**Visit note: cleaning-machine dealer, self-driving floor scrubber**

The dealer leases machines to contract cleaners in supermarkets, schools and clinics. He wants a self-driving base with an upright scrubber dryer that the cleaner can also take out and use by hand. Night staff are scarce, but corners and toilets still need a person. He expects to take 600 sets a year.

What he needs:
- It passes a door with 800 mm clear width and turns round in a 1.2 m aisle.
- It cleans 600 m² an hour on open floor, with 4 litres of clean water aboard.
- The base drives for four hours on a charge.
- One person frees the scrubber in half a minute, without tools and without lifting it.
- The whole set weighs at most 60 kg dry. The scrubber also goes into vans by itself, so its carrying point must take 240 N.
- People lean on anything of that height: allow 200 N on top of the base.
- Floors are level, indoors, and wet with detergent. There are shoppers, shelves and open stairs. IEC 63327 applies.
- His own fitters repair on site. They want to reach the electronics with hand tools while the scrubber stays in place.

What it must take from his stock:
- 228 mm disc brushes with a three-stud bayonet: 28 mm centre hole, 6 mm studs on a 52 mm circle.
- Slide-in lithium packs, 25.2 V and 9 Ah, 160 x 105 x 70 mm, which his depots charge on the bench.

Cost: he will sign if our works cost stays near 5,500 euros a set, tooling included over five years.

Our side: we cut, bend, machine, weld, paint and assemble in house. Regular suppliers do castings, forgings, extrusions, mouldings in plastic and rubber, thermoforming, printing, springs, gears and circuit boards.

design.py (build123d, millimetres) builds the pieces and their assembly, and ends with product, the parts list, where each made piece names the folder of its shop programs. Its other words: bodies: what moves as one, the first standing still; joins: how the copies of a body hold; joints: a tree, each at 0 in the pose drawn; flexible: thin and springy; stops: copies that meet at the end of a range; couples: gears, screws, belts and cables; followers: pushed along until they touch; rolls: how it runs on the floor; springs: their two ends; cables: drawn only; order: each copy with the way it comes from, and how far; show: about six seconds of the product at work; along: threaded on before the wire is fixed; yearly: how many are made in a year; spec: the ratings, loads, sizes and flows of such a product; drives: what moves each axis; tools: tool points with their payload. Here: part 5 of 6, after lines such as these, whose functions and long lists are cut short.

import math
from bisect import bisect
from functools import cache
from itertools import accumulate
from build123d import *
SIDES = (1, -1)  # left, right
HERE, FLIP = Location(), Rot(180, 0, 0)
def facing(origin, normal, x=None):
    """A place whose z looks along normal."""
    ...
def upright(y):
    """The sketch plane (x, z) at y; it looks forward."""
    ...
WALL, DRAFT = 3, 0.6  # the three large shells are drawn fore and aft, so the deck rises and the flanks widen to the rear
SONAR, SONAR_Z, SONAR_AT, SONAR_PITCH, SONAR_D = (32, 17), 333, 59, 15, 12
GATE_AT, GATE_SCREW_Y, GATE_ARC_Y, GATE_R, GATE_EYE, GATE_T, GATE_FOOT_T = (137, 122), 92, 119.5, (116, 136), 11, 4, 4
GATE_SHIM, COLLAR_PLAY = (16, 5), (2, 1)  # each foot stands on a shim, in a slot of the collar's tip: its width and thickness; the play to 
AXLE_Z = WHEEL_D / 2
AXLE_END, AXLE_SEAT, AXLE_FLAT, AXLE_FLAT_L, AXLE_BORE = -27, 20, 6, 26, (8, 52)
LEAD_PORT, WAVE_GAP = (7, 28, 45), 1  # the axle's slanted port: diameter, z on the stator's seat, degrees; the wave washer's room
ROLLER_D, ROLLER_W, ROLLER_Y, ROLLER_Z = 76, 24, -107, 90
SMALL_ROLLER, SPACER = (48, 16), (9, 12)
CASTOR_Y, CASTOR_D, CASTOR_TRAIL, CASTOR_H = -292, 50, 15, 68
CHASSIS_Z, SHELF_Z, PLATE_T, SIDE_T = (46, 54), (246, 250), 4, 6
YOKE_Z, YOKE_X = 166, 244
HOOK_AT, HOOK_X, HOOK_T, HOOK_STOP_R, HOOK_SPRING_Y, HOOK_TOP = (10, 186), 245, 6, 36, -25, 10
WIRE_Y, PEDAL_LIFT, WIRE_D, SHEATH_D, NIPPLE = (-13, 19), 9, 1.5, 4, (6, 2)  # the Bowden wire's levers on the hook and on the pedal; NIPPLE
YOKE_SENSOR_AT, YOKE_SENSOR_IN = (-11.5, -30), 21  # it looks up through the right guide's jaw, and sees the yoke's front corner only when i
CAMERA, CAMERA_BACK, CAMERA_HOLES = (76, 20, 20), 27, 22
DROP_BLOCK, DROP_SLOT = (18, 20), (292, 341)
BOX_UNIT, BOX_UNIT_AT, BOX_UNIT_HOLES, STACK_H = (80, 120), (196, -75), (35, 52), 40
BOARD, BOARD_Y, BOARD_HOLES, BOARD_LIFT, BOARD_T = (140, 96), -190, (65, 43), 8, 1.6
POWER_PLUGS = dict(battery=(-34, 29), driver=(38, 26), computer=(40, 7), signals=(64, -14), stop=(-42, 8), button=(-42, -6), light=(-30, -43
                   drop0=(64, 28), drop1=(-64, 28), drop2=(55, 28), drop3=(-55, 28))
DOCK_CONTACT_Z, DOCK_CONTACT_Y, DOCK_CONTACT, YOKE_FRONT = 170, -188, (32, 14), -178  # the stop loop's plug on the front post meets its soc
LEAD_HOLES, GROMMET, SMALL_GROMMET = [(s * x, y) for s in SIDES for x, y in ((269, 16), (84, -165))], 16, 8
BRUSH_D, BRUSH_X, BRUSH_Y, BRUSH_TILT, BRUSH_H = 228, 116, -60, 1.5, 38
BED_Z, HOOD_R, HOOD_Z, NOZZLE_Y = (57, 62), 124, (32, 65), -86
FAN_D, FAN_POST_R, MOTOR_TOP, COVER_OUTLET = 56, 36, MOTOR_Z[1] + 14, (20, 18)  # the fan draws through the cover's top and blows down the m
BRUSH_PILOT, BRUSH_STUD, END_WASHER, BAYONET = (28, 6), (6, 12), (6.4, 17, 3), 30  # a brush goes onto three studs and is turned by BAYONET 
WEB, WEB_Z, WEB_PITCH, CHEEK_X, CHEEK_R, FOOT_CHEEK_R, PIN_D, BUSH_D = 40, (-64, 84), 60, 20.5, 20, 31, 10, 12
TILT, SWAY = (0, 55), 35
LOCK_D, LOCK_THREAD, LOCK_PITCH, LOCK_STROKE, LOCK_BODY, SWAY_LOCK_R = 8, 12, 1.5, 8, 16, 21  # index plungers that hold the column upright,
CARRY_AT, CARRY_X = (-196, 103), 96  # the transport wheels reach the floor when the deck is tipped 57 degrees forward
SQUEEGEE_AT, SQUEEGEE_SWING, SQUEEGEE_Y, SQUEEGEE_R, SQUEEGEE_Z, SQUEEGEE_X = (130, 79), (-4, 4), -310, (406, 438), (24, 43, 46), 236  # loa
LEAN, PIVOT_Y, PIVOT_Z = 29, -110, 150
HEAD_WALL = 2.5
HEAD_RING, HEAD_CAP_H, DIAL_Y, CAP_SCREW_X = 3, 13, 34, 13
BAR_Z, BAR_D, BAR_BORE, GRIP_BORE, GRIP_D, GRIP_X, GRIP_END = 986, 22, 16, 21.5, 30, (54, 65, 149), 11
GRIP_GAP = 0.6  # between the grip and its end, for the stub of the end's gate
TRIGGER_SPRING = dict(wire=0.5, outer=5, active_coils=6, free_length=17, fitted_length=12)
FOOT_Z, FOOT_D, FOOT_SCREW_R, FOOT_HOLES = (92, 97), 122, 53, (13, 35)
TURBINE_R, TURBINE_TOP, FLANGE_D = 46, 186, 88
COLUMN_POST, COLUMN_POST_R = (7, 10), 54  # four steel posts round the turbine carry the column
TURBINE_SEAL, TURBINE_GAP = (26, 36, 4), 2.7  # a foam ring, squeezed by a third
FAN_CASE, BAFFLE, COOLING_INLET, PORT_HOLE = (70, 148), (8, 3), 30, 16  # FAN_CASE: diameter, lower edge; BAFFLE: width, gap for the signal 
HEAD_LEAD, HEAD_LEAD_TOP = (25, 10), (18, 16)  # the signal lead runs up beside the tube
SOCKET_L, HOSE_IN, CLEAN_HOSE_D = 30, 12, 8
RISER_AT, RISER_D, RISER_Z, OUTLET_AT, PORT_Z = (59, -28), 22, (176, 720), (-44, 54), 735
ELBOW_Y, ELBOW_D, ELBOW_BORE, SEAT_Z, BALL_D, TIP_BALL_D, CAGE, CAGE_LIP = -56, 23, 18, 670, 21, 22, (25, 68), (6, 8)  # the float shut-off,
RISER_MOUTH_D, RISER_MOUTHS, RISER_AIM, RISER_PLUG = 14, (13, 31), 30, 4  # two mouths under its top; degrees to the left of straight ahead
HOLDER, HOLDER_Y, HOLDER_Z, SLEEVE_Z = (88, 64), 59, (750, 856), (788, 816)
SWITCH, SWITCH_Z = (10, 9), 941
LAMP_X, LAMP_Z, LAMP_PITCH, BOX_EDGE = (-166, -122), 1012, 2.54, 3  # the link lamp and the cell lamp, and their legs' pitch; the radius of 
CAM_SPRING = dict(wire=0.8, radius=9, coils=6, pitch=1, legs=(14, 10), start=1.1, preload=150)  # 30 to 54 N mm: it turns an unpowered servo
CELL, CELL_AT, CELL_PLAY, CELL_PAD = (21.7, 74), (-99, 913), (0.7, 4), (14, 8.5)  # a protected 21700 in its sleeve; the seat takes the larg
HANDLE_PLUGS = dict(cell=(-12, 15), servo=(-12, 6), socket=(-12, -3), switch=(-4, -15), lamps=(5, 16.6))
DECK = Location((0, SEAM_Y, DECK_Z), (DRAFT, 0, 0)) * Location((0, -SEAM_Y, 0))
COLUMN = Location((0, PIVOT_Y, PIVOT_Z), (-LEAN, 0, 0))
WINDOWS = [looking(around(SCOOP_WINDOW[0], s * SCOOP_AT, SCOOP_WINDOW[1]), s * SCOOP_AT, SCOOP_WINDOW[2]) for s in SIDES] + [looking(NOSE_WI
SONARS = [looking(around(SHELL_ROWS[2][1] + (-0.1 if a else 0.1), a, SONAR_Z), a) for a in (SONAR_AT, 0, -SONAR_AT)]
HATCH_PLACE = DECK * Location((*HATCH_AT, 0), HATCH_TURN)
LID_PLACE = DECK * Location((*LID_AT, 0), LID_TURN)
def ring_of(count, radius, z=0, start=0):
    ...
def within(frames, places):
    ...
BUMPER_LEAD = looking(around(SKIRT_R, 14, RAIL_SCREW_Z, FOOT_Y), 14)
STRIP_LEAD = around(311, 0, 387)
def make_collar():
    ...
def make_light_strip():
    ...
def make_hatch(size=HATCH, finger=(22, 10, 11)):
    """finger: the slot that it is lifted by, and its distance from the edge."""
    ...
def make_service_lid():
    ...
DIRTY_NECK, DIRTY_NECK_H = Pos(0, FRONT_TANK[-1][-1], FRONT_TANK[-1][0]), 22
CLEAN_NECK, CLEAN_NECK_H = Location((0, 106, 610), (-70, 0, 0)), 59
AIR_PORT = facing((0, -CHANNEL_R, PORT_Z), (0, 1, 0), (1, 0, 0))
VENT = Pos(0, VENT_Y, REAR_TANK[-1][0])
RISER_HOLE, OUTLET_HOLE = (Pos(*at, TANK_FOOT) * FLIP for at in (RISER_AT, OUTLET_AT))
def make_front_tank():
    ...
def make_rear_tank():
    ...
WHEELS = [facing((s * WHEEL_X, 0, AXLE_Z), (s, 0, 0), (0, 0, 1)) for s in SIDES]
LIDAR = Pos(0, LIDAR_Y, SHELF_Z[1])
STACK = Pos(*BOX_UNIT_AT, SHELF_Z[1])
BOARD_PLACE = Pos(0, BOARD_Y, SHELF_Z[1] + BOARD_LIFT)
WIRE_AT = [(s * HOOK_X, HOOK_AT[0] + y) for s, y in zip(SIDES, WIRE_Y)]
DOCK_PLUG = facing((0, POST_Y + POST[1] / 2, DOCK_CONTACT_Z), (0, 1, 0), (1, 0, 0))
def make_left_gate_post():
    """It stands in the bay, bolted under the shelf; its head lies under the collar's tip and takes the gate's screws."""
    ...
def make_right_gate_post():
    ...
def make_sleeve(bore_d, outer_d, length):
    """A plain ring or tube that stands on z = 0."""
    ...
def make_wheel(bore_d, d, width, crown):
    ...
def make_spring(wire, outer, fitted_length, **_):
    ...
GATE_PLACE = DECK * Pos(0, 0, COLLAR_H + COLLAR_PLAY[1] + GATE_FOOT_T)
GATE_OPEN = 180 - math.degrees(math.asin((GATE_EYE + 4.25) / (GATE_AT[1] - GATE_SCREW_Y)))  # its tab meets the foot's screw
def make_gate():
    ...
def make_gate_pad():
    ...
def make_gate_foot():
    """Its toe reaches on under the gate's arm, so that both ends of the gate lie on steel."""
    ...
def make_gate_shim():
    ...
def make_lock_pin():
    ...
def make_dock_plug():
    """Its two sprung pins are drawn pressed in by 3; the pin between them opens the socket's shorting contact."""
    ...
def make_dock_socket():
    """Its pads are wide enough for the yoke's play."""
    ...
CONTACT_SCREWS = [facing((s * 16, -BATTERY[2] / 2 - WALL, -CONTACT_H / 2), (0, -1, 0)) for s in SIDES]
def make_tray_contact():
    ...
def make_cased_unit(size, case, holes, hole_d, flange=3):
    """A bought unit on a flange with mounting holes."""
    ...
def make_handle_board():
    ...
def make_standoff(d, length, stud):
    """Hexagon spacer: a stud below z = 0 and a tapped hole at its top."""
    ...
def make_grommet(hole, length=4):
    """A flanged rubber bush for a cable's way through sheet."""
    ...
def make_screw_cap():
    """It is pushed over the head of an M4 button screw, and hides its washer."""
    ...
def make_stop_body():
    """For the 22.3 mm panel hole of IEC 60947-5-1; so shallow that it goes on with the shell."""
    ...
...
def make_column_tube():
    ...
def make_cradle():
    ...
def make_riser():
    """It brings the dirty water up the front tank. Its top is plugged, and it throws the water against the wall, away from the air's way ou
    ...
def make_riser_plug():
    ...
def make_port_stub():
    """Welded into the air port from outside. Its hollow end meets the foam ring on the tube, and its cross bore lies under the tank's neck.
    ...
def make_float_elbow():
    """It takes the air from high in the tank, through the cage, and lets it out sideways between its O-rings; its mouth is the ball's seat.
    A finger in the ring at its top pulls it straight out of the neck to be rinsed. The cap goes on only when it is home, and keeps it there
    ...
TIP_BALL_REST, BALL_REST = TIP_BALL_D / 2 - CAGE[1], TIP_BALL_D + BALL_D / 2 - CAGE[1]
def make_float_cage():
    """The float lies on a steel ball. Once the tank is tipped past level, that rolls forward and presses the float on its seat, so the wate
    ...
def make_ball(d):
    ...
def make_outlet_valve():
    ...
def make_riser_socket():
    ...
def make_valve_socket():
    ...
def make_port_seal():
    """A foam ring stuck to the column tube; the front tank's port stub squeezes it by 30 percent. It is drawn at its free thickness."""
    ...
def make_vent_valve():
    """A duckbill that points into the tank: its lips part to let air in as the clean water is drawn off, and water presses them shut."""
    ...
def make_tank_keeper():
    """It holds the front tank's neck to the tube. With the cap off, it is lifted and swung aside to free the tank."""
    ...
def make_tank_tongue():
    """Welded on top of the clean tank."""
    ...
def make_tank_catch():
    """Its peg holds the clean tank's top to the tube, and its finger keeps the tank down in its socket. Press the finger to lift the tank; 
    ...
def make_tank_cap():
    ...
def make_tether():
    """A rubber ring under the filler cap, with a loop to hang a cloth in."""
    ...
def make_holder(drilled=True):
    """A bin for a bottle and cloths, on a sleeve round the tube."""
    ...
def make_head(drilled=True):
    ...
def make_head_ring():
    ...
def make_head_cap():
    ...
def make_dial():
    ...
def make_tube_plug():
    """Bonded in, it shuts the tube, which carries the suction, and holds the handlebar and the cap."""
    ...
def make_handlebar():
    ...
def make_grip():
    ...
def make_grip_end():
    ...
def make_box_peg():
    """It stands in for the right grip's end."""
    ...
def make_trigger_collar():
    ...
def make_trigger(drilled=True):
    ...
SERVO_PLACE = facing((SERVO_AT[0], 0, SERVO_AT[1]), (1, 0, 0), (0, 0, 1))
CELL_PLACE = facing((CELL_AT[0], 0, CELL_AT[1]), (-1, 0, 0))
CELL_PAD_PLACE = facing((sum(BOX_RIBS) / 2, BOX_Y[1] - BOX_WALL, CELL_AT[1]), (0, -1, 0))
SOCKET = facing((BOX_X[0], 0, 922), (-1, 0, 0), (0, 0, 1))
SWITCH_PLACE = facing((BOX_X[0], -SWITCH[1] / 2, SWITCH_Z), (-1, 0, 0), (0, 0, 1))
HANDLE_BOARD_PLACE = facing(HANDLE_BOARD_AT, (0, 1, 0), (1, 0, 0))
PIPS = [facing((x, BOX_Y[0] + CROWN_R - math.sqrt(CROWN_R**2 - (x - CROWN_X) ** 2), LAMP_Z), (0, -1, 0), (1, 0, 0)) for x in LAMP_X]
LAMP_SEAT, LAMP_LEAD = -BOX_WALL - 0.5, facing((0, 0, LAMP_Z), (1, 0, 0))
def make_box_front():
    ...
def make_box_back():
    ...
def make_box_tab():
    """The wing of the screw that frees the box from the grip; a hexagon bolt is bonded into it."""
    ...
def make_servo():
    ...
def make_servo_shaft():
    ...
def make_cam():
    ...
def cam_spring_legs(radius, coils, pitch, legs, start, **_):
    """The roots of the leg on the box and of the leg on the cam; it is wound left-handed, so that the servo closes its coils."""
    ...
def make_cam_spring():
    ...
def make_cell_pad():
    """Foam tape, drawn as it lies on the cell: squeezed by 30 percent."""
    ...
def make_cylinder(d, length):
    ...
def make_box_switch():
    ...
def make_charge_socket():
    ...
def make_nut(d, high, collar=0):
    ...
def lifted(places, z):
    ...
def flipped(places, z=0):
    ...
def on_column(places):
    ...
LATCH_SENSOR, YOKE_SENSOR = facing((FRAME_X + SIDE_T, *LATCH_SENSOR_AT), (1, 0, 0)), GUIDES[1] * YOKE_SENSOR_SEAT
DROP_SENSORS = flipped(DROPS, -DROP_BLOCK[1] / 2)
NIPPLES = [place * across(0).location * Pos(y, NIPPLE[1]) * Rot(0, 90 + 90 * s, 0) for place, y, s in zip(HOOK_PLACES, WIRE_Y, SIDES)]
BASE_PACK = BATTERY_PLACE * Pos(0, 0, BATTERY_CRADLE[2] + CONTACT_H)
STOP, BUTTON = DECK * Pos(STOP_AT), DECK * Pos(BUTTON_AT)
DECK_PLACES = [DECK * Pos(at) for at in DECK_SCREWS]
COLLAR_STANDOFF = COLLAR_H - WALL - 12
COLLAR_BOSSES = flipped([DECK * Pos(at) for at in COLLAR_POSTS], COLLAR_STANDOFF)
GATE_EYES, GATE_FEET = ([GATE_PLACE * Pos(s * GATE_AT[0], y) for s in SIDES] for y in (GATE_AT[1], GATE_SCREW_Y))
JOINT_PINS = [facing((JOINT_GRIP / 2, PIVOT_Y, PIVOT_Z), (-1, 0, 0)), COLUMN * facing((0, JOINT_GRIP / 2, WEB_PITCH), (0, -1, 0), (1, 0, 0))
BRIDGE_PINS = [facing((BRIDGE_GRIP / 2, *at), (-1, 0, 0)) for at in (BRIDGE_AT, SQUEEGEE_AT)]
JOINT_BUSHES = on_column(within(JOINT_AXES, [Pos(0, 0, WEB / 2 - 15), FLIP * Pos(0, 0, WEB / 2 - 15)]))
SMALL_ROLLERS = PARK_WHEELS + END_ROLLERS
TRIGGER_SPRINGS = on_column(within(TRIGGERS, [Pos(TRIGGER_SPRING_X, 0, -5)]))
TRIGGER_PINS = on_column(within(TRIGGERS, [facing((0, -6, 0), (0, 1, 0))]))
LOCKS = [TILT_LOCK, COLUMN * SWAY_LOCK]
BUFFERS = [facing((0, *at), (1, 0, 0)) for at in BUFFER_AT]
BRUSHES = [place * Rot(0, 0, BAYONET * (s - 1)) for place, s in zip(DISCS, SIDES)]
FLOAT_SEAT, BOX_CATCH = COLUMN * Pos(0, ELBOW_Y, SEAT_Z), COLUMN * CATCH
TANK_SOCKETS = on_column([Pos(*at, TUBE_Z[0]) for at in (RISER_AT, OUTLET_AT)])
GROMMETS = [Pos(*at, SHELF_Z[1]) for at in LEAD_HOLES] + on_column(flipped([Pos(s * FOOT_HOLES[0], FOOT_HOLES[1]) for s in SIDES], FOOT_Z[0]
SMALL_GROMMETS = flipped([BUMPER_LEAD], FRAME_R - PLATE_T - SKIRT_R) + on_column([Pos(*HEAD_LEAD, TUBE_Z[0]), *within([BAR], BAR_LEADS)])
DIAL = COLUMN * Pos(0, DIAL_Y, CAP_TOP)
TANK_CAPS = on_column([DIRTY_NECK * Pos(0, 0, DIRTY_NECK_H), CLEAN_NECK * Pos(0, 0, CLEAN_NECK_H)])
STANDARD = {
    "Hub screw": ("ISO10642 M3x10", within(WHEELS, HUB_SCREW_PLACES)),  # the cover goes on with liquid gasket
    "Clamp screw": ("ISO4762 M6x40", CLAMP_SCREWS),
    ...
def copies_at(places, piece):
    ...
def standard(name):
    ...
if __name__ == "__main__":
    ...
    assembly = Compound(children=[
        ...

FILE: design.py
        *copies_at(DECK_PLACES, make_screw_cap()),  # Screw cap
        HERE * make_light_strip(),  # Light strip-1
        HERE * make_led_tape(),  # LED tape-1
        HATCH_PLACE * make_hatch(),  # Hatch-1
        LID_PLACE * make_service_lid(),  # Service lid-1
        DECK * make_collar(),  # Collar-1
        *copies_at(COLLAR_BOSSES, make_standoff(4, COLLAR_STANDOFF, 7)),  # Collar standoff
        HERE * make_left_gate_post(),  # Left gate post-1
        HERE * make_right_gate_post(),  # Right gate post-1
        *copies_at([eye * Location((0, 0, -GATE_FOOT_T / 2), (0, 90 - 90 * s, 0)) for eye, s in zip(GATE_EYES, SIDES)], make_gate_foot()),  # Gate foot
        *copies_at(lifted(GATE_EYES, -GATE_FOOT_T - GATE_SHIM[1]), make_gate_shim()),  # Gate shim
        GATE_PLACE * make_gate(),  # Gate-1
        GATE_PLACE * make_gate_pad(),  # Gate pad-1
        GATE_EYES[1] * Pos(0, 0, GATE_T) * make_lock_pin(),  # Lock pin-1
        STOP * make_stop_body(),  # Stop button-1
        STOP * make_stop_head(),  # Stop head-1
        STOP * Pos(0, 0, -WALL) * FLIP * make_nut(22, 4),  # Stop nut-1
        BUTTON * make_power_button(),  # Power button-1
        *copies_at([BUTTON * Pos(0, 0, -WALL) * FLIP, DIAL * Pos(0, 0, -HEAD_WALL) * FLIP], make_nut(16, 3)),  # Panel nut
        Pos(0, 0, YOKE_Z) * make_dock_yoke(),  # Dock yoke-1
        DOCK_PLUG * make_dock_plug(),  # Dock plug-1
        HERE * make_dock_socket(),  # Dock socket-1
        *copies_at(FLOAT_BEARINGS, make_float_housing()),  # Float housing
        *copies_at(FLOAT_BEARINGS, make_float_bush()),  # Float bush
        *copies_at(lifted(FLOATS, BED_Z[1]), make_float_post()),  # Float post
        HERE * make_deck_plate(),  # Deck plate-1
        *copies_at(CHEEKS, make_deck_cheek()),  # Deck cheek
        HERE * make_deck_hood(),  # Deck hood-1
        *copies_at([Location((s * BRUSH_X, BRUSH_Y, BED_Z[1]), 90 - 90 * s) for s in SIDES], make_motor_wedge()),  # Motor wedge
        *copies_at(DISCS, make_brush_motor()),  # Brush motor
        *copies_at(DISCS, make_brush_shaft()),  # Brush shaft
        *copies_at(lifted(DISCS, BRUSH_H), make_brush_hub()),  # Brush hub
        *copies_at(flipped(DISCS, BRUSH_H - BRUSH_PILOT[1]), make_sleeve(*END_WASHER)),  # Shaft washer
        *copies_at(within(DISCS, BRUSH_SCREWS), make_brush_screw()),  # Brush screw
        *copies_at(BRUSHES, make_brush()),  # Brush
        *copies_at(DISCS, make_motor_cover()),  # Motor cover
        PUMP * make_cased_unit((30, 72), (28, 46, 38), PUMP_HOLES, 4.5),  # Pump-1
        HERE * make_feed_bar(),  # Feed bar-1
        *copies_at(FEED_ENDS, make_feed_plug()),  # Feed plug
        *copies_at([facing((-CHEEK_X, *at), (1, 0, 0)) for at in BUFFER_AT], make_cheek_spacer()),  # Cheek spacer
        facing((-CHEEK_X, *CARRY_AT), (1, 0, 0)) * make_axle_spacer(),  # Axle spacer-1
        *copies_at(lifted(BUFFERS, -WEB / 2), make_joint_buffer()),  # Joint buffer
        *copies_at(flipped(CARRY_WHEELS), make_wheel_spacer()),  # Wheel spacer
        *copies_at(CARRY_WHEELS, make_sleeve(8.1, 12.5, ROLLER_W)),  # Transport sleeve
        *copies_at(CARRY_WHEELS, make_wheel(12.6, ROLLER_D, ROLLER_W, 9)),  # Transport wheel
        HERE * make_bridge(),  # Bridge-1
        *copies_at(BRIDGE_PINS, make_bridge_pin()),  # Bridge pin
        HERE * make_battery_tray(),  # Battery tray-1
        *copies_at(PACKS, make_tray_contact()),  # Tray contact
        HERE * make_carry_plate(),  # Carry plate-1
        CONTROLLER * make_cased_unit(CONTROLLER_SIZE, (58, 42, 48), CONTROLLER_HOLES, 5.5),  # Scrubber controller-1
        HERE * make_squeegee_hanger(),  # Squeegee hanger-1
        HERE * make_squeegee_body(),  # Squeegee body-1
        HERE * make_squeegee_blade(),  # Squeegee blade-1
        HERE * make_squeegee_core(),  # Squeegee core-1
        *copies_at(SMALL_ROLLERS, make_sleeve(6.1, 10, SMALL_ROLLER[1])),  # Small sleeve
        *copies_at(SMALL_ROLLERS, make_wheel(10.1, *SMALL_ROLLER, 4)),  # Small roller
        COLUMN * make_joint_web(),  # Joint web-1
        *copies_at(JOINT_BUSHES, make_sleeve(PIN_D, BUSH_D + 0.04, 15)),  # Joint bush
        *copies_at(JOINT_PINS, make_joint_pin()),  # Joint pin
        *copies_at(LOCKS, make_lock_body()),  # Lock body
        *copies_at(LOCKS, make_lock_plunger()),  # Lock plunger
        COLUMN * make_foot_plate(),  # Foot plate-1
        *copies_at([COLUMN * Pos(0, 0, WEB_PITCH) * upright(y).location for y in (-CHEEK_X, CHEEK_X + PLATE_T)], make_foot_cheek()),  # Foot cheek
        COLUMN * make_turbine(),  # Turbine-1
        COLUMN * Pos(0, 0, TURBINE_TOP - TURBINE_GAP) * make_sleeve(*TURBINE_SEAL),  # Turbine seal-1
        COLUMN * make_turbine_baffle(),  # Turbine baffle-1
        COLUMN * make_turbine_housing(),  # Turbine housing-1
        *copies_at(on_column(ring_of(4, COLUMN_POST_R, FOOT_Z[1])), make_column_post()),  # Column post
        COLUMN * make_tube_flange(),  # Tube flange-1
        COLUMN * make_column_tube(),  # Column tube-1
        COLUMN * make_cradle(),  # Tank cradle-1
        TANK_SOCKETS[0] * make_riser_socket(),  # Riser socket-1
        TANK_SOCKETS[1] * make_valve_socket(),  # Valve socket-1
        COLUMN * make_front_tank(),  # Front tank-1
        COLUMN * Pos(*RISER_AT, RISER_Z[0]) * make_riser(),  # Riser-1
        COLUMN * Pos(*RISER_AT, RISER_Z[1] - RISER_PLUG) * make_riser_plug(),  # Riser plug-1

        COLUMN * make_port_stub(),  # Port stub-1
        COLUMN * make_float_elbow(),  # Float elbow-1
        FLOAT_SEAT * make_float_cage(),  # Float cage-1
        FLOAT_SEAT * Pos(0, 0, BALL_REST) * make_ball(BALL_D),  # Float ball-1
        FLOAT_SEAT * Pos(0, 0, TIP_BALL_REST) * make_ball(TIP_BALL_D),  # Tip ball-1
        COLUMN * AIR_PORT * make_port_seal(),  # Port seal-1
        COLUMN * Pos(0, 0, SLEEVE_Z[1]) * make_tank_keeper(),  # Tank keeper-1
        TANK_CAPS[0] * make_tank_cap(),  # Drain cap-1
        COLUMN * make_rear_tank(),  # Rear tank-1
        COLUMN * make_tank_tongue(),  # Tank tongue-1
        COLUMN * make_tank_catch(),  # Tank catch-1
        COLUMN * OUTLET_HOLE * make_outlet_valve(),  # Outlet valve-1
        COLUMN * VENT * make_vent_valve(),  # Vent valve-1
        COLUMN * CLEAN_NECK * make_tether(),  # Tether-1
        TANK_CAPS[1] * make_tank_cap(),  # Filler cap-1
        COLUMN * make_holder(),  # Holder-1
        COLUMN * make_head(),  # Head-1
        COLUMN * make_tube_plug(),  # Tube plug-1
        COLUMN * Pos(0, 0, HEAD_TOP) * make_head_ring(),  # Head ring-1
        COLUMN * Pos(0, 0, HEAD_TOP + HEAD_RING) * make_head_cap(),  # Head cap-1
        DIAL * make_dial(),  # Dial-1
        COLUMN * BAR * make_handlebar(),  # Handlebar-1
        *copies_at(on_column(lifted(GRIPS, 94)), make_cylinder(BAR_BORE - 0.3, 20)),  # Hall switch
        *copies_at(on_column(lifted(GRIPS, GRIP_X[0])), make_trigger_collar()),  # Trigger collar
        *copies_at(on_column(lifted(GRIPS, GRIP_X[1])), make_grip()),  # Grip
        COLUMN * GRIPS[0] * Pos(0, 0, GRIP_X[2] + GRIP_GAP) * make_grip_end(),  # Grip end-1
        COLUMN * GRIPS[1] * Pos(0, 0, GRIP_X[2]) * make_box_peg(),  # Box peg-1
        *copies_at(on_column(TRIGGERS), make_trigger()),  # Trigger
        *copies_at(TRIGGER_PINS, make_cylinder(3, 12)),  # Trigger pin
        *copies_at(TRIGGER_SPRINGS, make_spring(**TRIGGER_SPRING)),  # Trigger spring
        COLUMN * make_box_front(),  # Box front-1
        COLUMN * make_box_back(),  # Box back-1
        BOX_CATCH * Location((0, 0, 1), (90, 0, 0)) * make_box_tab(),  # Box tab-1
        COLUMN * SERVO_PLACE * make_servo(),  # Servo-1
        COLUMN * SERVO_PLACE * make_servo_shaft(),  # Servo shaft-1
        COLUMN * SERVO_PLACE * make_cam(),  # Cam-1
        COLUMN * SERVO_PLACE * make_cam_spring(),  # Cam spring-1
        COLUMN * CELL_PLACE * make_cylinder(*CELL),  # Cell-1
        COLUMN * CELL_PAD_PLACE * make_cell_pad(),  # Cell pad-1
        COLUMN * SWITCH_PLACE * make_box_switch(),  # Box switch-1
        COLUMN * SOCKET * make_charge_socket(),  # Charge socket-1
        COLUMN * HANDLE_BOARD_PLACE * make_handle_board(),  # Handle board-1
        *copies_at(GROMMETS, make_grommet(GROMMET, 5)),  # Grommet
        *copies_at(SMALL_GROMMETS, make_grommet(SMALL_GROMMET)),  # Small grommet
        *standard("Hub screw"),  # Hub screw
        *standard("Clamp screw"),  # Clamp screw
        *standard("Tail castor screw"),  # Tail castor screw
        *standard("Castor nut"),  # Castor nut
        *standard("Roller screw"),  # Roller screw
        *standard("Guide screw"),  # Guide screw
        *standard("Hook washer"),  # Hook washer
        *standard("Hook screw"),  # Hook screw
        *standard("Hook stop"),  # Hook stop
        *standard("Spring seat"),  # Spring seat
        *standard("Lidar screw"),  # Lidar screw
        *standard("Camera screw"),  # Camera screw
        *standard("Bracket screw"),  # Bracket screw
        *standard("Post screw"),  # Post screw
        *standard("Dock contact screw"),  # Dock contact screw
        *standard("Cradle screw"),  # Cradle screw
        *standard("Computer screw"),  # Computer screw
        *standard("Board screw"),  # Board screw
        *standard("Skirt screw"),  # Skirt screw
        *standard("Waist screw"),  # Waist screw
        *standard("Collar insert"),  # Collar insert
        *standard("Collar screw"),  # Collar screw
        *standard("Gate post screw"),  # Gate post screw
        *standard("Gate foot screw"),  # Gate foot screw
        *standard("Gate screw"),  # Gate screw
        *standard("Gate nut"),  # Gate nut
        *standard("Deck screw"),  # Deck screw
        *standard("Nose screw"),  # Nose screw
        *standard("Cover screw"),  # Cover screw
        *standard("Hood screw"),  # Hood screw
        *standard("Pump screw"),  # Pump screw
        *standard("Feed screw"),  # Feed screw
        *standard("Motor screw"),  # Motor screw
        *standard("Motor cover screw"),  # Motor cover screw
        *standard("Shaft screw"),  # Shaft screw
        *standard("Float screw"),  # Float screw
        *standard("Yoke screw"),  # Yoke screw
        *standard("Float clip"),  # Float clip
        *standard("Transport axle"),  # Transport axle
        *standard("Transport nut"),  # Transport nut
        *standard("Buffer screw"),  # Buffer screw
        *standard("Buffer nut"),  # Buffer nut
        *standard("Pin clip"),  # Pin clip
        *standard("Joint stop"),  # Joint stop
        *standard("Bridge stop"),  # Bridge stop
        *standard("Bridge stop nut"),  # Bridge stop nut
        *standard("Tray screw"),  # Tray screw
        *standard("Carry screw"),  # Carry screw
        *standard("Tray nut"),  # Tray nut
        *standard("Contact screw"),  # Contact screw
        *standard("Hanger screw"),  # Hanger screw
        *standard("Hanger nut"),  # Hanger nut
        *standard("Small roller screw"),  # Small roller screw
        *standard("Small roller nut"),  # Small roller nut
        *standard("Turbine screw"),  # Turbine screw
        *standard("Foot screw"),  # Foot screw
        *standard("Flange screw"),  # Flange screw
        *standard("Tank cradle screw"),  # Tank cradle screw
        *standard("Float seal"),  # Float seal
        *standard("Upper float seal"),  # Upper float seal
        *standard("Catch screw"),  # Catch screw
        *standard("Holder screw"),  # Holder screw
        *standard("Bar screw"),  # Bar screw
        *standard("Cap screw"),  # Cap screw
        *standard("Trigger magnet"),  # Trigger magnet
        *standard("Cam screw"),  # Cam screw
        *standard("Handle board screw"),  # Handle board screw
        *standard("Box lamp"),  # Box lamp
        *standard("Tab insert"),  # Tab insert
        *standard("Tab screw"),  # Tab screw
        *standard("Box screw"),  # Box screw
    ])


# ---------------------------------------------------------------- the product
WHITE, GREY, DARK, BLACK, BLUE = "#f1f1ef plastic", "#8b8c8e plastic", "#46474a plastic", "#1f2022 plastic", "#1f9fd0 plastic"
STEEL, STAINLESS, SHEET_ALU, BAR_ALU = "mild steel S235", "stainless steel 304", "aluminium 5052-H32", "aluminium 6061-T6"
UP, DOWN, FORE, AFT, LEFT, RIGHT = (0, 0, 1), (0, 0, -1), (0, -1, 0), (0, 1, 0), (1, 0, 0), (-1, 0, 0)
HANDS = (("left", 1, 1), ("right", 2, -1))  # name, number of the copy, side


def xyz(point):
    return [round(v, 4) + 0.0 for v in (point.position if isinstance(point, Location) else point)]


def axis(place, way=1):
    return xyz(Plane(place).z_dir * way)


def col(x, y, z):
    """A point of the column."""
    return xyz(COLUMN * Pos(x, y, z))


ALONG, BEHIND = axis(COLUMN), axis(COLUMN * Rot(-90, 0, 0))
UNDER, AHEAD = [-v for v in ALONG], [-v for v in BEHIND]


def named(*names):
    """Copies by name: a plain name means the only copy, or all of a standard part; (name, first, last) a run of them."""
    runs = [name if isinstance(name, tuple) else (name, 1, len(STANDARD[name][1]) if name in STANDARD else 1) for name in names]
    return [f"{name}-{k}" for name, first, *last in runs for k in range(first, (last or [first])[0] + 1)]


def pair(*names):
    return [(name, 1, 2) for name in names]


def one(k, *names):
    return [(name, k) for name in names]


def made(material, finish, *names, **more):
    return {name: {"folder": name.lower().replace(" ", "_"), "material": material, "finish": finish, **more} for name in names}


def bought(what, material, finish, grams, *threads):
    return {"bought": what, "material": material, "finish": finish, "grams": grams, **({"threads": list(threads)} if threads else {})}


def thread(d, pitch, z0, z1, place=HERE, male=True):
    return {"male": male, "d": d, "pitch": pitch, "from": xyz(place * Pos(0, 0, z0)), "to": xyz(place * Pos(0, 0, z1))}


def tapped(d, pitch, z0, z1, places=(HERE,)):
    return [thread(d, pitch, z0, z1, place, False) for place in places]


def standoff(d, pitch, length, stud, grams):
    return bought(f"hexagon standoff M{d} x {length}, male and female", "brass C360", "nickel", grams, thread(d, pitch, 0, -stud), *tapped(d, pitch, length, max(1.5, length - 10)))


def joined(kind, *pairs):
    return [[*named(a, b), kind] for a, b in pairs]


def joint(name, kind, on, at, way, span=None, moves=None, **more):
    return {"name": name, "type": kind, "on": on, "moves": moves or name, "at": xyz(at), "axis": xyz(way), **({"range": list(span)} if span else {}), **more}


def stop(name, span, *between):
    return [{"joint": name, "at": at, "between": named(*between)} for at in span]


def begin(*names, **how):
    """A step of the order; a name that starts with @ is a group."""
    return [{"put": [copy for name in names for copy in ([name] if name[0] == "@" else named(name))], **how}]


def put(way, travel, *names):
    return begin(*names, **{"from": xyz(way), "travel": travel})


def led(path, *names):
    return begin(*names, path=[xyz(move) for move in path])


def swung(at, about, angle, path, *names):
    return begin(*names, turn={"at": xyz(at), "axis": xyz(about), "angle": angle}, path=[xyz(move) for move in path])


def each(name, places, travel, way=1, first=1):
    """Copies that come along their own axes; those that come the same way go in together."""
    ways = [axis(place, way) for place in places]
    return [step for k, way in enumerate(ways) if way not in ways[:k] for step in put(way, travel, *((name, first + i) for i, other in enumerate(ways) if other == way))]


def fit(name, first=1, last=None, travel=None):
    """A standard part goes in along its axis."""
    what, places = STANDARD[name]
    return each(name, places[first - 1:last], travel or float((what + "x8").split("x")[1]) + 4, first=first)


def clip(name, k):
    """An E-clip goes on from its closed side."""
    return put(axis(STANDARD[name][1][k - 1] * Rot(0, -90, 0)), 16, (name, k))


def group(name, *steps):
    return [{"group": name, "steps": sum(steps, [])}]


def lead(d, *way, finish="black rubber"):
    """A cable: the name of a body, then the points that it carries, and so on."""
    stops, on = [], "frame"
    for item in way:
        on, stops = (item, stops) if isinstance(item, str) else (on, [*stops, (on, Vector(xyz(item)))])
    runs = [(b[1] - a[1]).normalized() for a, b in zip(stops, stops[1:])]
    return {"d": d, "finish": finish, "through": [[on, xyz(point), xyz((a + b).normalized())] for (on, point), a, b in zip(stops, [runs[0], *runs], [*runs, runs[-1]])]}


def wheel_lead(s):
    """From the shelf down past the side plate and into the axle's bore."""
    return [(s * x, y, z) for x, y, z in ((268, 14, 260), (268, 14, 238), (266, 6, 190), (258, 0, 140), (241, 0, 102), (245, 0, 78), (266, 0, AXLE_Z))] + [WHEELS[s < 0] * Pos(0, 0, z) for z in (-12, 4)]


def wheel_cores(wheel):
    """The lead's sheath ends in the bore; its three phases and its bundle of sensor cores go on through the slanted port."""
    return [lead(2, *(wheel * Pos(x + 1.5 * i, 1.1 * j, z) for x, z in ((0, 4), (-1.2, 18), (-AXLE_SEAT / 2, LEAD_PORT[1]), (-15, 35)))) for i in SIDES for j in SIDES]


def through_shelf(name, s, x, y):
    """From a socket of the power board over into a front grommet; x and y are its place in the grommet."""
    at = Vector(s * (LEAD_HOLES[1][0] + x), LEAD_HOLES[1][1] + y)
    return [*plug(name), (plug(name)[1].position + at + Vector(0, 0, 274)) / 2 + Vector(0, 0, 12), *(at + Vector(0, 0, z) for z in (272, 254, 234))]


def drop_lead(k):
    """Down ahead of the scrubber's wheels to a drop sensor."""
    s, outer = SIDES[k % 2], k > 1
    down = [(74, -187, 200), (70, -220, 155), (82, -240, 100)]
    round_the_skirt = [(87, -176, 204), (104, -197, 174), (150, -190, 152), (196, -146, 122), (212, -137, 92)]
    return lead(3, *through_shelf(f"drop{k}", s, 3 if outer else -3, -3), *((s * x, y, z) for x, y, z in (round_the_skirt if outer else down)), *(DROP_SENSORS[k] * Pos(0, 0, z) for z in (22, 10)))


def latch_lead(s, sensor, tail, over_shelf, under_shelf):
    """Down through a rear grommet to a sensor of the dock."""
    return lead(3, *over_shelf, *((s * x, y, z) for x, y, z in ((270, 20, 260), (270, 20, 238), (274, 14, 200), *under_shelf)), *(sensor * Pos(0, 0, z) for z in (tail + 9, tail)))


def plug(name):
    """Up from a socket of the power board."""
    return [BOARD_PLACE * Pos(*POWER_PLUGS[name], z) for z in (BOARD_T, 16)]


def box_lead(name, *points, d=3, **more):
    """A lead in the handle box, down to a socket of its board."""
    return lead(d, "box", *(col(*point) for point in points), *(COLUMN * HANDLE_BOARD_PLACE * Pos(*HANDLE_PLUGS[name], z) for z in (6, BOARD_T)), **more)


def lamp_leads(k, *points):
    """A core from each leg of a lamp, round the front of the grip and down to its pin on the board."""
    way = [*points, *((x + 3 * k, y, z) for x, y, z in ((-106, -12, 1007), (-94, -19, 986), (-84, -9, 950), (-79, -5, 918)))]
    legs = lambda s: [COLUMN * PIPS[k] * Pos(0, s * LAMP_PITCH / 2, LAMP_SEAT - z) for z in (5, 9)]
    pin = lambda s: [COLUMN * HANDLE_BOARD_PLACE * Pos(*HANDLE_PLUGS["lamps"]) * Pos(1 - 2 * k - s / 2, 0, z) for z in (6, BOARD_T)]
    return [lead(1, "box", *legs(s), *(col(x + s / 2, y, z + s / 2) for x, y, z in way), *pin(s), finish=finish) for s, finish in zip(SIDES, ("red rubber", "black rubber"))]


def port(x, z):
    """Out of the front of the wheel driver or the computer."""
    return [STACK * Pos(x, y, z) for y in (-46, -58)]


def hub_motor(hand, k, s):
    outward, inward = (s, 0, 0), (-s, 0, 0)
    rings = lambda n: one(n, "Bearing inner ring", "Bearing outer ring")
    return [*group(f"{hand} axle", begin(("Axle", k)), put(outward, 45, ("Stator", k)), put(outward, 25, ("Encoder", k))),
            *group(f"{hand} cover", begin(("Hub cover", k)), put(inward, 20, *rings(2 * k)), put(inward, 10, ("Encoder ring", k))),
            *group(f"{hand} motor", begin(("Hub drum", k)), put(outward, 50, ("Tyre", k)), put(inward, 10, ("Lip seal", k)), put(outward, 45, *rings(2 * k - 1)), put(outward, 35, ("Rotor", k)),
                   put(outward, 80, f"@{hand} axle"), put(outward, 15, ("Wave washer", k)), put(outward, 25, f"@{hand} cover"), fit("Hub screw", 6 * k - 5, 6 * k))]


HUB_MOTOR, CASTOR_UNIT, TAIL_UNIT = "frameless outrunner motor 24 V 150 W, 10 pole pairs, with Hall sensors", "twin wheel swivel castor 50 mm, M10 stem", "sprung swivel castor 45 mm, plate 50 x 50, 35 N at its working height, 2 N/mm"
SKATE_WHEEL, CARRY_WHEEL, GUIDE_WHEEL = "PU roller 76 x 24 on two 608 bearings and a sleeve", "wheel 76 x 24 with sleeve, bore 8", "roller 48 x 16 with sleeve, bore 6"
ENCODER, GEAR_MOTOR, STOP_UNIT = "magnetic ring encoder 1024 lines 5 V", "planetary gear motor 24 V 150 W 350 rpm, enclosed, cooled by its own fan", "emergency stop button 22 mm, two NC contacts, twist release"
SERVO_UNIT, FLOAT_UNIT, BALL_UNIT = "coreless servo 3.7 V 0.2 N m with end stops, back-driven by 0.015 N m", "self-aligning polymer flange bearing, bore 12, two holes", "float and roll-over shut-off: 21 mm float on a 22 mm stainless ball, in a gauze cage"
LOCK_UNIT = "index plunger M12 x 1.5, pin 8 mm, with rest position and lock nut"
TILT_RANGE, PULL = [a - LEAN for a in TILT], 120  # PULL: the servo's travel
CATCH_FREE, CATCH_OUT, BOX_OFF = 4.5 * 360, 12.5 * 360, 150  # turns of the wing screw that free the peg, and that take it out; the box's way off the grip
CAM_SPRING_TIPS = [COLUMN * SERVO_PLACE * root * Pos(0, 0, length) for root, length in zip(cam_spring_legs(**CAM_SPRING), CAM_SPRING["legs"])]
UNLATCHED = {"pedal": PEDAL_LIFT, "gate": -GATE_OPEN}
UNDOCKED = {**UNLATCHED, "dock": 520}
ROUND_THE_BAY = [(0, -136), (-82, -130), (-118, -92), (-150, -35), (-176, 10)]
BOWDEN = [*((*WIRE_AT[1], SHELF_Z[1] + z) for z in (6, 15, 26)), (-215, 24, 302), *((*at, 302) for at in ROUND_THE_BAY[::-1]), *((-x, y, 302) for x, y in ROUND_THE_BAY[1:3]),
          (146, -30, 302), (178, -2, 302), (222, -3, 300), *((*WIRE_AT[0], SHELF_Z[1] + z) for z in (26, 15, 6))]
# Electrics
#   Base rail, 25.2 V: Battery-1 (9 Ah, with its own protection) -> cradle contact -> 15 A fuse on the power board -> 3 A fuse -> power button -> converters and stop chain.
#   Stop chain, 25.2 V, 0.1 A, all in hardware: guard relay K5 -> the bumper's NC contacts -> the two contacts of the stop button -> STOP1 and STOP2, which feed the coils of K1 to K4 and the radio.
#     K5 holds only while all four drop sensors see floor and the computer's heartbeat keeps a 0.1 s monostable going. So a press, a bump, a stair or a hung computer cuts wheels and scrubber.
#   Drive rail, 25.2 V, 1 A cleaning, limited to 13 A: from the 15 A fuse through K1 (on STOP1) and K2 (on STOP2) in series -> wheel driver
#     -> one lead a wheel with three phases (10 A rated, 19 A peak), Hall sensors and encoder. The computer closes K1, lets 22 ohms charge the driver through K3 (on STOP2), and then closes K2.
#     The signal lead shows it the chain and the voltage behind each relay: at every start it withholds its heartbeat once and looks for a welded contact.
#   12 V, 3 A: converter on the power board -> four drop sensors, and the computer, which feeds and reads the lidar, three cameras (USB), three sonars, the latch sensor and the yoke sensor.
#     Its CAN lead also feeds the driver's logic, which shorts the windings when the drive rail is off. The driver caps the speed at 0.6 m/s, and with the scrubber docked the computer drives only while the brushes turn.
#   5 V, 1 A: converter -> LED tape and the guard's logic.   3.3 V: STOP1 -> regulator -> the radio on the power board, which sends the run signal 20 times a second.
#     The leads of the upper shell's buttons, strip and sonars have 0.3 m to spare for service, in a tied loop that is not drawn
#   Scrubber rail, 25.2 V, 29 A at full load, 53 A peak: Battery-2 and -3 -> tray contacts -> 6 mm2 leads -> fused 60 A controller and its main contactor -> two brush motors (8 A, 20 A peak), turbine (12 A) and pump (1 A).
#     Stop loop, 0.1 A: the contactor's coil -> dock socket -> dock plug -> K3 (on STOP2) and K4 (on STOP1, closed by the computer) in series. Docked, the stop chain so cuts the rail whatever the triggers do;
#     off the base the socket shorts the loop. One signal lead brings the dial and both Hall switches down the column; the motors run only while a trigger is pulled.
#     When the float shuts or the intake blocks, the turbine's current falls, and after 3 s the controller stops turbine and pump; the turbine's own cut-out stands behind that.
#   Handle box, 3.7 V: USB-C socket -> charger on the handle board -> cell -> box switch -> radio, watchdog and servo (1 A peak). The watchdog cuts the servo 0.2 s after the last run signal, and the cam spring
#     lets the trigger go. The outer lamp shows the link; the inner one burns while charging and blinks when the cell is low. The box answers each run signal, and without an answer the base stops.
CABLES = [
    lead(6, *(BASE_PACK * Pos(x, y, z) for x, y, z in ((50, 20, -6), (52, 34, -6), (80, 58, -4))), (-80, -160, 280), (-54, -163, 294), *plug("battery")[::-1], finish="red rubber"),
    lead(6, *plug("driver"), (56, -152, 298), (120, -154, 288), (178, -156, 266), *port(-4, 16)[::-1], finish="red rubber"),
    lead(4, *plug("computer"), (62, -172, 304), (130, -158, 304), *port(-26, 55)[::-1]),
    lead(4, *plug("signals"), (84, -196, 296), (134, -172, 296), *port(-34, 60)[::-1]),
    lead(4, *(STACK * Pos(x, 15, z) for x, z in ((38, 16), (48, 18), (62, 38), (48, 58), (38, 60)))),
    lead(6, *(STACK * Pos(x, y, z) for x, y, z in ((18, 46, 16), (18, 60, 18), (34, 84, 30), (58, 91, 30))), *wheel_lead(1)),
    lead(6, *port(18, 16), (196, -162, 284), (140, -146, 292), (82, -132, 280), *((*at, 272) for at in ROUND_THE_BAY), (-215, 22, 280), (-250, 18, 280), *wheel_lead(-1)),
    *(core for wheel in WHEELS for core in wheel_cores(wheel)),
    lead(4, *port(-18, 55), (140, -168, 318), (70, -205, 316), (16, -244, 312), *(LIDAR * Pos(0, 14, z) for z in (42, 28))),
    lead(4, *port(22, 72), (218, -155, 335), *(WINDOWS[0] * Pos(x, 0, -17) for x in (52, CAMERA[0] / 2))),
    lead(4, *port(-18, 72), (130, -160, 345), (40, -200, 360), (-50, -236, 366), *(WINDOWS[1] * Pos(x, 0, -17) for x in (52, CAMERA[0] / 2))),
    lead(4, *port(-10, 55), (140, -166, 328), (98, -162, 304), (87, -162, 270), (87, -162, 234), (78, -178, 196), (48, -224, 186), (14, -252, 188), *(WINDOWS[2] * Pos(x, 0, -17) for x in (50, CAMERA[0] / 2))),
    lead(3, *port(30, 72), (244, -140, 328), *(SONARS[0] * Pos(-SONAR_PITCH / 2, 0, z) for z in (-24, -14))),
    lead(3, *port(-10, 72), (130, -168, 336), (50, -225, 335), *(SONARS[1] * Pos(SONAR_PITCH / 2, 0, z) for z in (-30, -14))),
    lead(3, *port(-26, 72), (110, -150, 345), (0, -160, 345), (-100, -165, 335), (-140, -188, 333), (-185, -185, 333), (-225, -150, 333), *(SONARS[2] * Pos(SONAR_PITCH / 2, 0, z) for z in (-24, -14))),
    *(drop_lead(k) for k in range(4)),
    lead(3, *through_shelf("bumper", 1, -3, 3), (66, -184, 196), (60, -215, 130), (72, -275, 72), *(BUMPER_LEAD * Pos(0, 0, z) for z in (-20, 0))),
    # the scrubber's stop loop: from the power board to the dock plug, and from the socket on the yoke to the controller
    lead(3, *through_shelf("dock", -1, -3, 3), (-64, -184, 196), *(DOCK_PLUG * Pos(x, 0, 10) for x in (-26, -8.5))),
    lead(3, "yoke", *((x, YOKE_FRONT - 5, DOCK_CONTACT_Z + 3) for x in (-DOCK_CONTACT[0] / 2, -28)), (-42, -166, 178), (-45, -136, 166), "deck", (-45, -112, 132), (-43, -60, 116), (-34, -12, 122),
         "bridge", (-29, 12, 128), (-31, 46, 110), (-22, 108, 109), (-12, 134, 118), (-9, 147, 119)),
    latch_lead(1, LATCH_SENSOR, 18, [STACK * Pos(x, y, z) for x, y, z in ((28, 46, 60), (28, 58, 60), (62, 90, 45))], [(292, -8, 178), (295, -27, 169)]),
    latch_lead(-1, YOKE_SENSOR, 9, [*port(-34, 72), (120, -142, 314), (82, -132, 310), *((*at, 310) for at in ROUND_THE_BAY), (-222, 12, 310), (-262, 16, 290)],
               [(274, -16, 164), (267, -52, 120), (253, -76, 102), (243, -98, 100), (239, -112, 110)]),
    lead(5, *(STOP * Pos(0, 0, z) for z in (-14, -40)), (-92, -190, 318), (-52, -184, 298), *plug("stop")[::-1]),
    lead(4, *(BUTTON * Pos(0, 0, z) for z in (-26, -40)), (-235, 16, 330), *((*at, 320) for at in ROUND_THE_BAY[:0:-1]), (-52, -180, 308), *plug("button")[::-1]),
    lead(3, *plug("light"), (0, -225, 330), *(STRIP_LEAD + Vector(0, y, 0) for y in (26, 10, 0))),
    # the Bowden cable from the pedal to the left hook: its sheath between the adjusters, and its wire from nipple to nipple
    lead(SHEATH_D, *BOWDEN),
    lead(WIRE_D, "pedal", NIPPLES[1], (*WIRE_AT[1], HOOK_AT[1] + HOOK_TOP), "frame", (*WIRE_AT[1], SHELF_Z[0] - 4), *BOWDEN, (*WIRE_AT[0], SHELF_Z[0] - 4), "hook", (*WIRE_AT[0], HOOK_AT[1] + HOOK_TOP), NIPPLES[0], finish="stainless steel"),
    *(lead(4.5, "bridge", *((s * x, y, z) for x, y in ((49, 121), (49, 144), (42, 161), (29, 166))), finish=finish) for s in SIDES for z, finish in ((128, "red rubber"), (118, "black rubber"))),
    *(lead(6, "bridge", (s * 23, 147, 124), (s * 24, 134, 123), (s * 34, 95, 114), (s * 40, 30, 128), "deck", (s * 44, -12, 160), (s * 56, -44, 198), *(DISCS[s < 0] * Pos(-FAN_POST_R, 0, MOTOR_TOP + z) for z in (16, 0))) for s in SIDES),
    lead(3, "bridge", (14, 147, 117), (15, 134, 117), (22, 105, 109), (14, 20, 124), "deck", (7, -12, 120), (7, -24, 110), (7, -24, 100)),
    # the leads and hoses that cross the column's joint hang in loops, long enough for it to stand upright and sway to either side
    lead(6, "bridge", (-14, 147, 132), (-17, 132, 134), (-28, 100, 158), (-28, 66, 150), (-22, 42, 118), (-16, 6, 134), "deck", (-14, -24, 122), (-13, -50, 140), "column", col(-13, 38, 60), col(-13, 35, 84), col(-13, 35, 104), col(-14, 29, 126), col(-11, 22.5, 132)),
    lead(3, "bridge", (14, 147, 134), (17, 134, 136), (32, 108, 160), (36, 80, 140), (28, 50, 110), (22, 12, 132), "deck", (16, -20, 112), (13, -50, 134), "column", col(13, 38, 60), col(13, 35, 84), col(13, 35, 104), *(COLUMN * BAFFLE_GAP * Pos(0, 0, z) for z in (-5, 1, BAFFLE[0] + 1)), col(34, 14, 169), *(col(*HEAD_LEAD, z) for z in (187, 196, 230, 730, 760)),
         col(23, 14, 788), col(23, 14, 816), *(col(*HEAD_LEAD_TOP, z) for z in (860, 884, 900)), col(6, DIAL_Y - 2, 980), *(DIAL * Pos(0, 0, z) for z in (-28, -18))),
    *(lead(3, "column", DIAL * Pos(s * 4, 0, -18), col(s * 8, 33, 990), col(s * 24, 20, 955), col(s * 31, 4, 960), col(s * 32, 0, BAR_Z - 15), col(s * 32, 0, BAR_Z - 7), col(s * 40, 0, BAR_Z), col(s * 94, 0, BAR_Z)) for s in SIDES),

    # hoses, plugged into their sockets: dirty water up to the riser; clean water to the pump, and on to the feed bar
    lead(RISER_D, "squeegee", *(INTAKE * Pos(0, 0, SQUEEGEE_Z[2] + 22 + z) for z in (-HOSE_IN, 2)), "bridge", INTAKE * Pos(0, 0, TRAY_Z), (2, 98, 138), (16, 60, 160), "deck", (56, 26, 192), (110, 10, 202), (142, -26, 204), (132, -70, 206),
         "column", col(98, -16, 72), col(76, -22, 102), *(TANK_SOCKETS[0] * Pos(0, 0, z - SOCKET_L) for z in (-12, HOSE_IN)), finish=DARK),
    lead(CLEAN_HOSE_D, "column", *(TANK_SOCKETS[1] * Pos(0, 0, z - SOCKET_L) for z in (HOSE_IN, 0, -14)), col(-62, 52, 112), "deck", (-86, -10, 200), (-78, 16, 186), (-38, 16, 176), (-4, -16, 148), (-3, -38, 120), (-3, -40, 100), finish="clear"),
    lead(6, "deck", (0, -63, 78), (0, -74, 78), (0, NOZZLE_Y, BED_Z[1] + 4), (0, NOZZLE_Y, BED_Z[1]), (0, NOZZLE_Y, BED_Z[0] - 1), finish="clear"),
    lead(2, "column", *(COLUMN * DIRTY_NECK * Pos(*at) for at in ((0, -26, 6), (0, -33, 9), (0, -45, 5), (0, -49, 14), (0, -38, 21), (0, -22.5, 18)))),  # the drain cap's cord
    box_lead("cell", (CELL_AT[0], 0, CELL_AT[1]), (-95, -1, 912), finish="red rubber"),
    box_lead("switch", (-182.4, -4.5, SWITCH_Z), (-176, -4.5, 942), (-166, -2, 958), (-150, 0, 964.6), (-124, 0, 964.6), (-116, -13, 967), (-100, -9, 964), (-88, -4, 948)),
    box_lead("socket", (-179, 0, 922), (-174, 0, 928), (-162, 0, 956), (-148, 0, 961.4), (-124, 0, 961.4), (-116, -10, 964), (-101, -8, 959), (-95, -3, 936)),
    box_lead("servo", (-122, 0, 930.5), (-120, -3, 926), (-110, -5, 926), (-98, -4, 926)),
    *lamp_leads(0, *((x, y, LAMP_Z) for x, y in ((-168, -4), (-162.5, 0), (-145, 0), (-125, 0)))), *lamp_leads(1, (-114, -11, LAMP_Z))]

product = {
    "name": "Cleaning robot with its scrubber dryer",
    "yearly": 600,
    "pieces": {
        **made(STEEL, "black paint", "Chassis plate", "Side plate", "Front post", "Bumper rail", "Castor seat", "Roller post", "Shelf", "Rear post", "Nose lug", "Drop block", "Left gate post", "Right gate post"),
        **made(STAINLESS, "stainless steel", "Hook", "Gate", "Gate foot", "Gate shim", "Dock yoke", "Deck plate", "Deck cheek", "Bridge", "Squeegee hanger", "Foot plate", "Foot cheek", "Tube flange", "Column tube", "Tank keeper",
               "Roller spacer", "Cheek spacer", "Axle spacer", "Wheel spacer", "Column post", "Hook spring", "Trigger spring"),
        **made("stainless spring steel 301", "stainless steel", "Cam spring", flexible=True),
        **made(STAINLESS, "black paint", "Pedal lever", "Pedal tread"),
        **made("stainless steel 303", "stainless steel", "Axle", "Lock pin", "Float post", "Joint pin", "Bridge pin"),
        **made(SHEET_ALU, "aluminium", "Camera stand", "Nose bracket", "Battery cradle"),
        **made(SHEET_ALU, "black paint", "Tail plate", "Carry plate"),
        **made(BAR_ALU, "aluminium", "Hub drum", "Axle block", "Brush hub", "Joint web", "Handlebar", "Tube plug"),
        **made(BAR_ALU, "#666b84 paint", "Hub cover"),
        **made("brass C360", "brass", "Hook bush"),
        **made("acetal (POM)", BLACK, "Dock guide"),
        **made("ABS", WHITE, "Skirt", "Upper shell", "Rear cover", "Hatch", "Service lid", "Collar", "Head cap", "Box front", "Box back"),
        **made("ABS", DARK, "Deck hood", "Motor cover", "Battery tray", "Squeegee body", "Squeegee core", "Holder", "Tank cradle"),
        **made("ABS", "#d6d7d9 plastic", "Head"),
        **made("ABS", GREY, "Head ring"),
        **made("ABS", BLUE, "Trigger", "Grip end"),
        **made("PC", "#42709e plastic", "Light strip"),
        **made("HDPE", WHITE, "Front tank", "Rear tank", "Riser", "Riser plug", "Port stub", "Tank tongue"),
        **made("PA6-GF30", BLACK, "Motor wedge", "Turbine housing"),
        **made("PA12", DARK, "Trigger collar", "Box tab", "Box peg", "Cam", "Float elbow", "Feed bar", "Tank catch"),
        **made("rubber NR", "#3b3126 plastic", "Tyre"),
        **made("rubber NR", BLACK, "Pedal pad", "Squeegee blade", "Tether"),
        **made("rubber EPDM", DARK, "Grip", "Riser socket", "Valve socket", "Joint buffer"),
        **made("TPE", GREY, "Drain cap", folder="tank_cap"),
        **made("TPE", "#e3c51c plastic", "Filler cap", folder="tank_cap"),
        **made("FR4", "green plastic", "Power board", "Handle board"),
        **{name: {"bought": what, **({} if what.startswith(("INSERT", "MAGNET", "ORING", "LED")) else {"material": STAINLESS, "finish": "stainless steel"})} for name, (what, _) in STANDARD.items()},
        "Bearing inner ring": {"bought": "BEARING 6002"},
        "Bearing outer ring": {"bought": "BEARING 6002"},
        "Stator": bought(HUB_MOTOR, "electrical steel M270-35A", "copper", 950),
        "Rotor": bought(HUB_MOTOR, STEEL, "steel", 320),
        "Encoder": bought(ENCODER, "FR4", "green plastic", 12),
        "Encoder ring": bought(ENCODER, "rubber NBR", BLACK, 6),
        "Lip seal": bought("radial lip seal 15 x 24 x 4", "rubber NBR", BLACK, 3),
        "Wave washer": {**bought("wave washer 15 x 20 x 0.4, 1.8 high", "spring steel", "blackened steel", 0.4), "flexible": True},
        "Castor stem": bought(CASTOR_UNIT, STEEL, "zinc steel", 35, thread(10, 1.5, CASTOR_H, CASTOR_H + 15)),
        "Castor fork": bought(CASTOR_UNIT, "PA6", BLACK, 25),
        "Twin wheel": bought(CASTOR_UNIT, "PA6", DARK, 55),
        "Tail castor plate": bought(TAIL_UNIT, STEEL, "black paint", 85),
        "Tail castor fork": bought(TAIL_UNIT, STEEL, "dark grey paint", 70),
        "Tail castor arm": bought(TAIL_UNIT, STEEL, "dark grey paint", 19),
        "Tail castor wheel": bought(TAIL_UNIT, "PA6", BLACK, 25),
        "Roller sleeve": bought(SKATE_WHEEL, STEEL, "steel", 13),
        "Roller core": bought(SKATE_WHEEL, "PA6", "#2a7fc0 plastic", 30),
        "Roller tyre": bought(SKATE_WHEEL, "TPU", WHITE, 60),
        "Transport sleeve": bought(CARRY_WHEEL, STEEL, "zinc steel", 13),
        "Transport wheel": bought(CARRY_WHEEL, "PA6", DARK, 85),
        "Small sleeve": bought(GUIDE_WHEEL, STEEL, "zinc steel", 6),
        "Small roller": bought(GUIDE_WHEEL, "PA6", DARK, 27),
        "Bumper": bought("safety edge 34 x 10 with a chain of NC contacts, 30 V 0.5 A, on reclosable tape", "rubber EPDM", GREY, 260),
        "Gate pad": bought("edge trim for 4 mm sheet, self-adhesive", "rubber EPDM", "#d6d7d9 plastic", 11),
        "Latch sensor": bought("inductive sensor M8, flush, 4 mm range, 12 V", "brass C360", "nickel", 12, thread(8, 1, 0, -SIDE_T)),
        "Yoke sensor": bought("inductive sensor M8 x 30, flush, 4 mm range, 12 V", "brass C360", "nickel", 14, thread(8, 1, 0, -YOKE_SENSOR_IN)),
        "Wire adjuster": bought("Bowden cable adjuster M8 x 1 with lock nut", "brass C360", "nickel", 8, thread(8, 1, 0, -8)),
        "Wire nipple": bought("screw nipple 6 x 6 for 1.5 mm wire", "brass C360", "nickel", 1.3),
        "Drop sensor": bought("time-of-flight sensor M12, 12 V, with a PNP output that is on while it sees floor", "brass C360", "nickel", 25, thread(12, 1, 0, -DROP_BLOCK[1])),
        "Lidar": bought("2D lidar, 50 m, 12 V 4 W", "PC", BLACK, 160),
        "Camera": bought("depth camera, USB, 2 W", "PC", BLACK, 60, *tapped(3, 0.5, 0, 7, [Pos(s * CAMERA_HOLES, 0, -CAMERA_BACK) for s in SIDES])),
        "Sonar": bought("ultrasonic sensor, twin transducer, 12 V", "ABS", "#e4e4e2 plastic", 12),
        "LED tape": bought("LED tape 5 V 4 W, self-adhesive", "silicone", BLUE, 12),
        "Battery": bought("slide-in lithium-ion pack 25.2 V 9 Ah, 40 A, with protection, thermistor and blade socket", "ABS", DARK, 1700),
        "Cradle contact": bought("blade contact block for the pack, 60 A, upright", "PBT-GF30", BLACK, 70),
        "Dock plug": bought("docking plug, two sprung pins, 30 V 2 A", "PBT-GF30", BLACK, 8),
        "Dock socket": bought("docking socket, two pads and a shorting contact that the plug opens, 30 V 2 A", "PBT-GF30", BLACK, 9),
        "Tray contact": bought("blade contact block for the pack, 60 A, angled", "PBT-GF30", BLACK, 30, *tapped(4, 0.7, -WALL, -WALL - 8, CONTACT_SCREWS)),
        "Wheel driver": bought("dual BLDC driver 24 V 2 x 15 A, 30 A peak, CAN, with a 12 V logic supply of its own and short-circuit braking", "aluminium 6063-T6", "black paint", 380),
        "Computer": bought("fanless computer 12 V 20 W with inertial unit and radio", "aluminium 6063-T6", "black paint", 450),
        "Stack standoff": standoff(4, 0.7, STACK_H, 8, 14),
        "Board standoff": standoff(3, 0.5, BOARD_LIFT, 4, 2),
        "Collar standoff": standoff(4, 0.7, COLLAR_STANDOFF, 7, 33),
        "Grommet": bought("cable bush for a 16 mm hole", "rubber EPDM", BLACK, 0.7),
        "Screw cap": bought("push-on cap 14 mm for an M4 button screw", "LDPE", WHITE, 0.3),
        "Shell washer": bought("heavy washer DIN 7349, 4.3 x 12 x 1.6", STAINLESS, "stainless steel", 1.2),
        "Small grommet": bought("cable bush for an 8 mm hole", "rubber EPDM", BLACK, 0.3),
        "Stop button": bought(STOP_UNIT, "PA6", "#8f2433 plastic", 40, thread(22, 1.5, 0, -14)),
        "Stop head": bought(STOP_UNIT, "PA6", "#8f2433 plastic", 12),
        "Stop nut": bought("panel nut M22 x 1.5", "PA6", BLACK, 2, *tapped(22, 1.5, 0, 4)),
        "Power button": bought("latching push button 16 mm, 36 V 3 A", STAINLESS, "stainless steel", 14, thread(16, 1, 0, -12)),
        "Panel nut": bought("panel nut M16 x 1", "brass C360", "nickel", 3, *tapped(16, 1, 0, 3)),
        "Float housing": bought(FLOAT_UNIT, "PA6-GF30", BLACK, 12),
        "Float bush": bought(FLOAT_UNIT, "acetal (POM)", WHITE, 3),
        "Joint bush": bought("plain bush 10 x 12 x 15", "sintered bronze", "bronze", 4),
        "Lock body": bought(LOCK_UNIT, STAINLESS, "stainless steel", 18, thread(LOCK_THREAD, LOCK_PITCH, 0, -PLATE_T)),
        "Lock plunger": bought(LOCK_UNIT, STAINLESS, BLACK, 16),
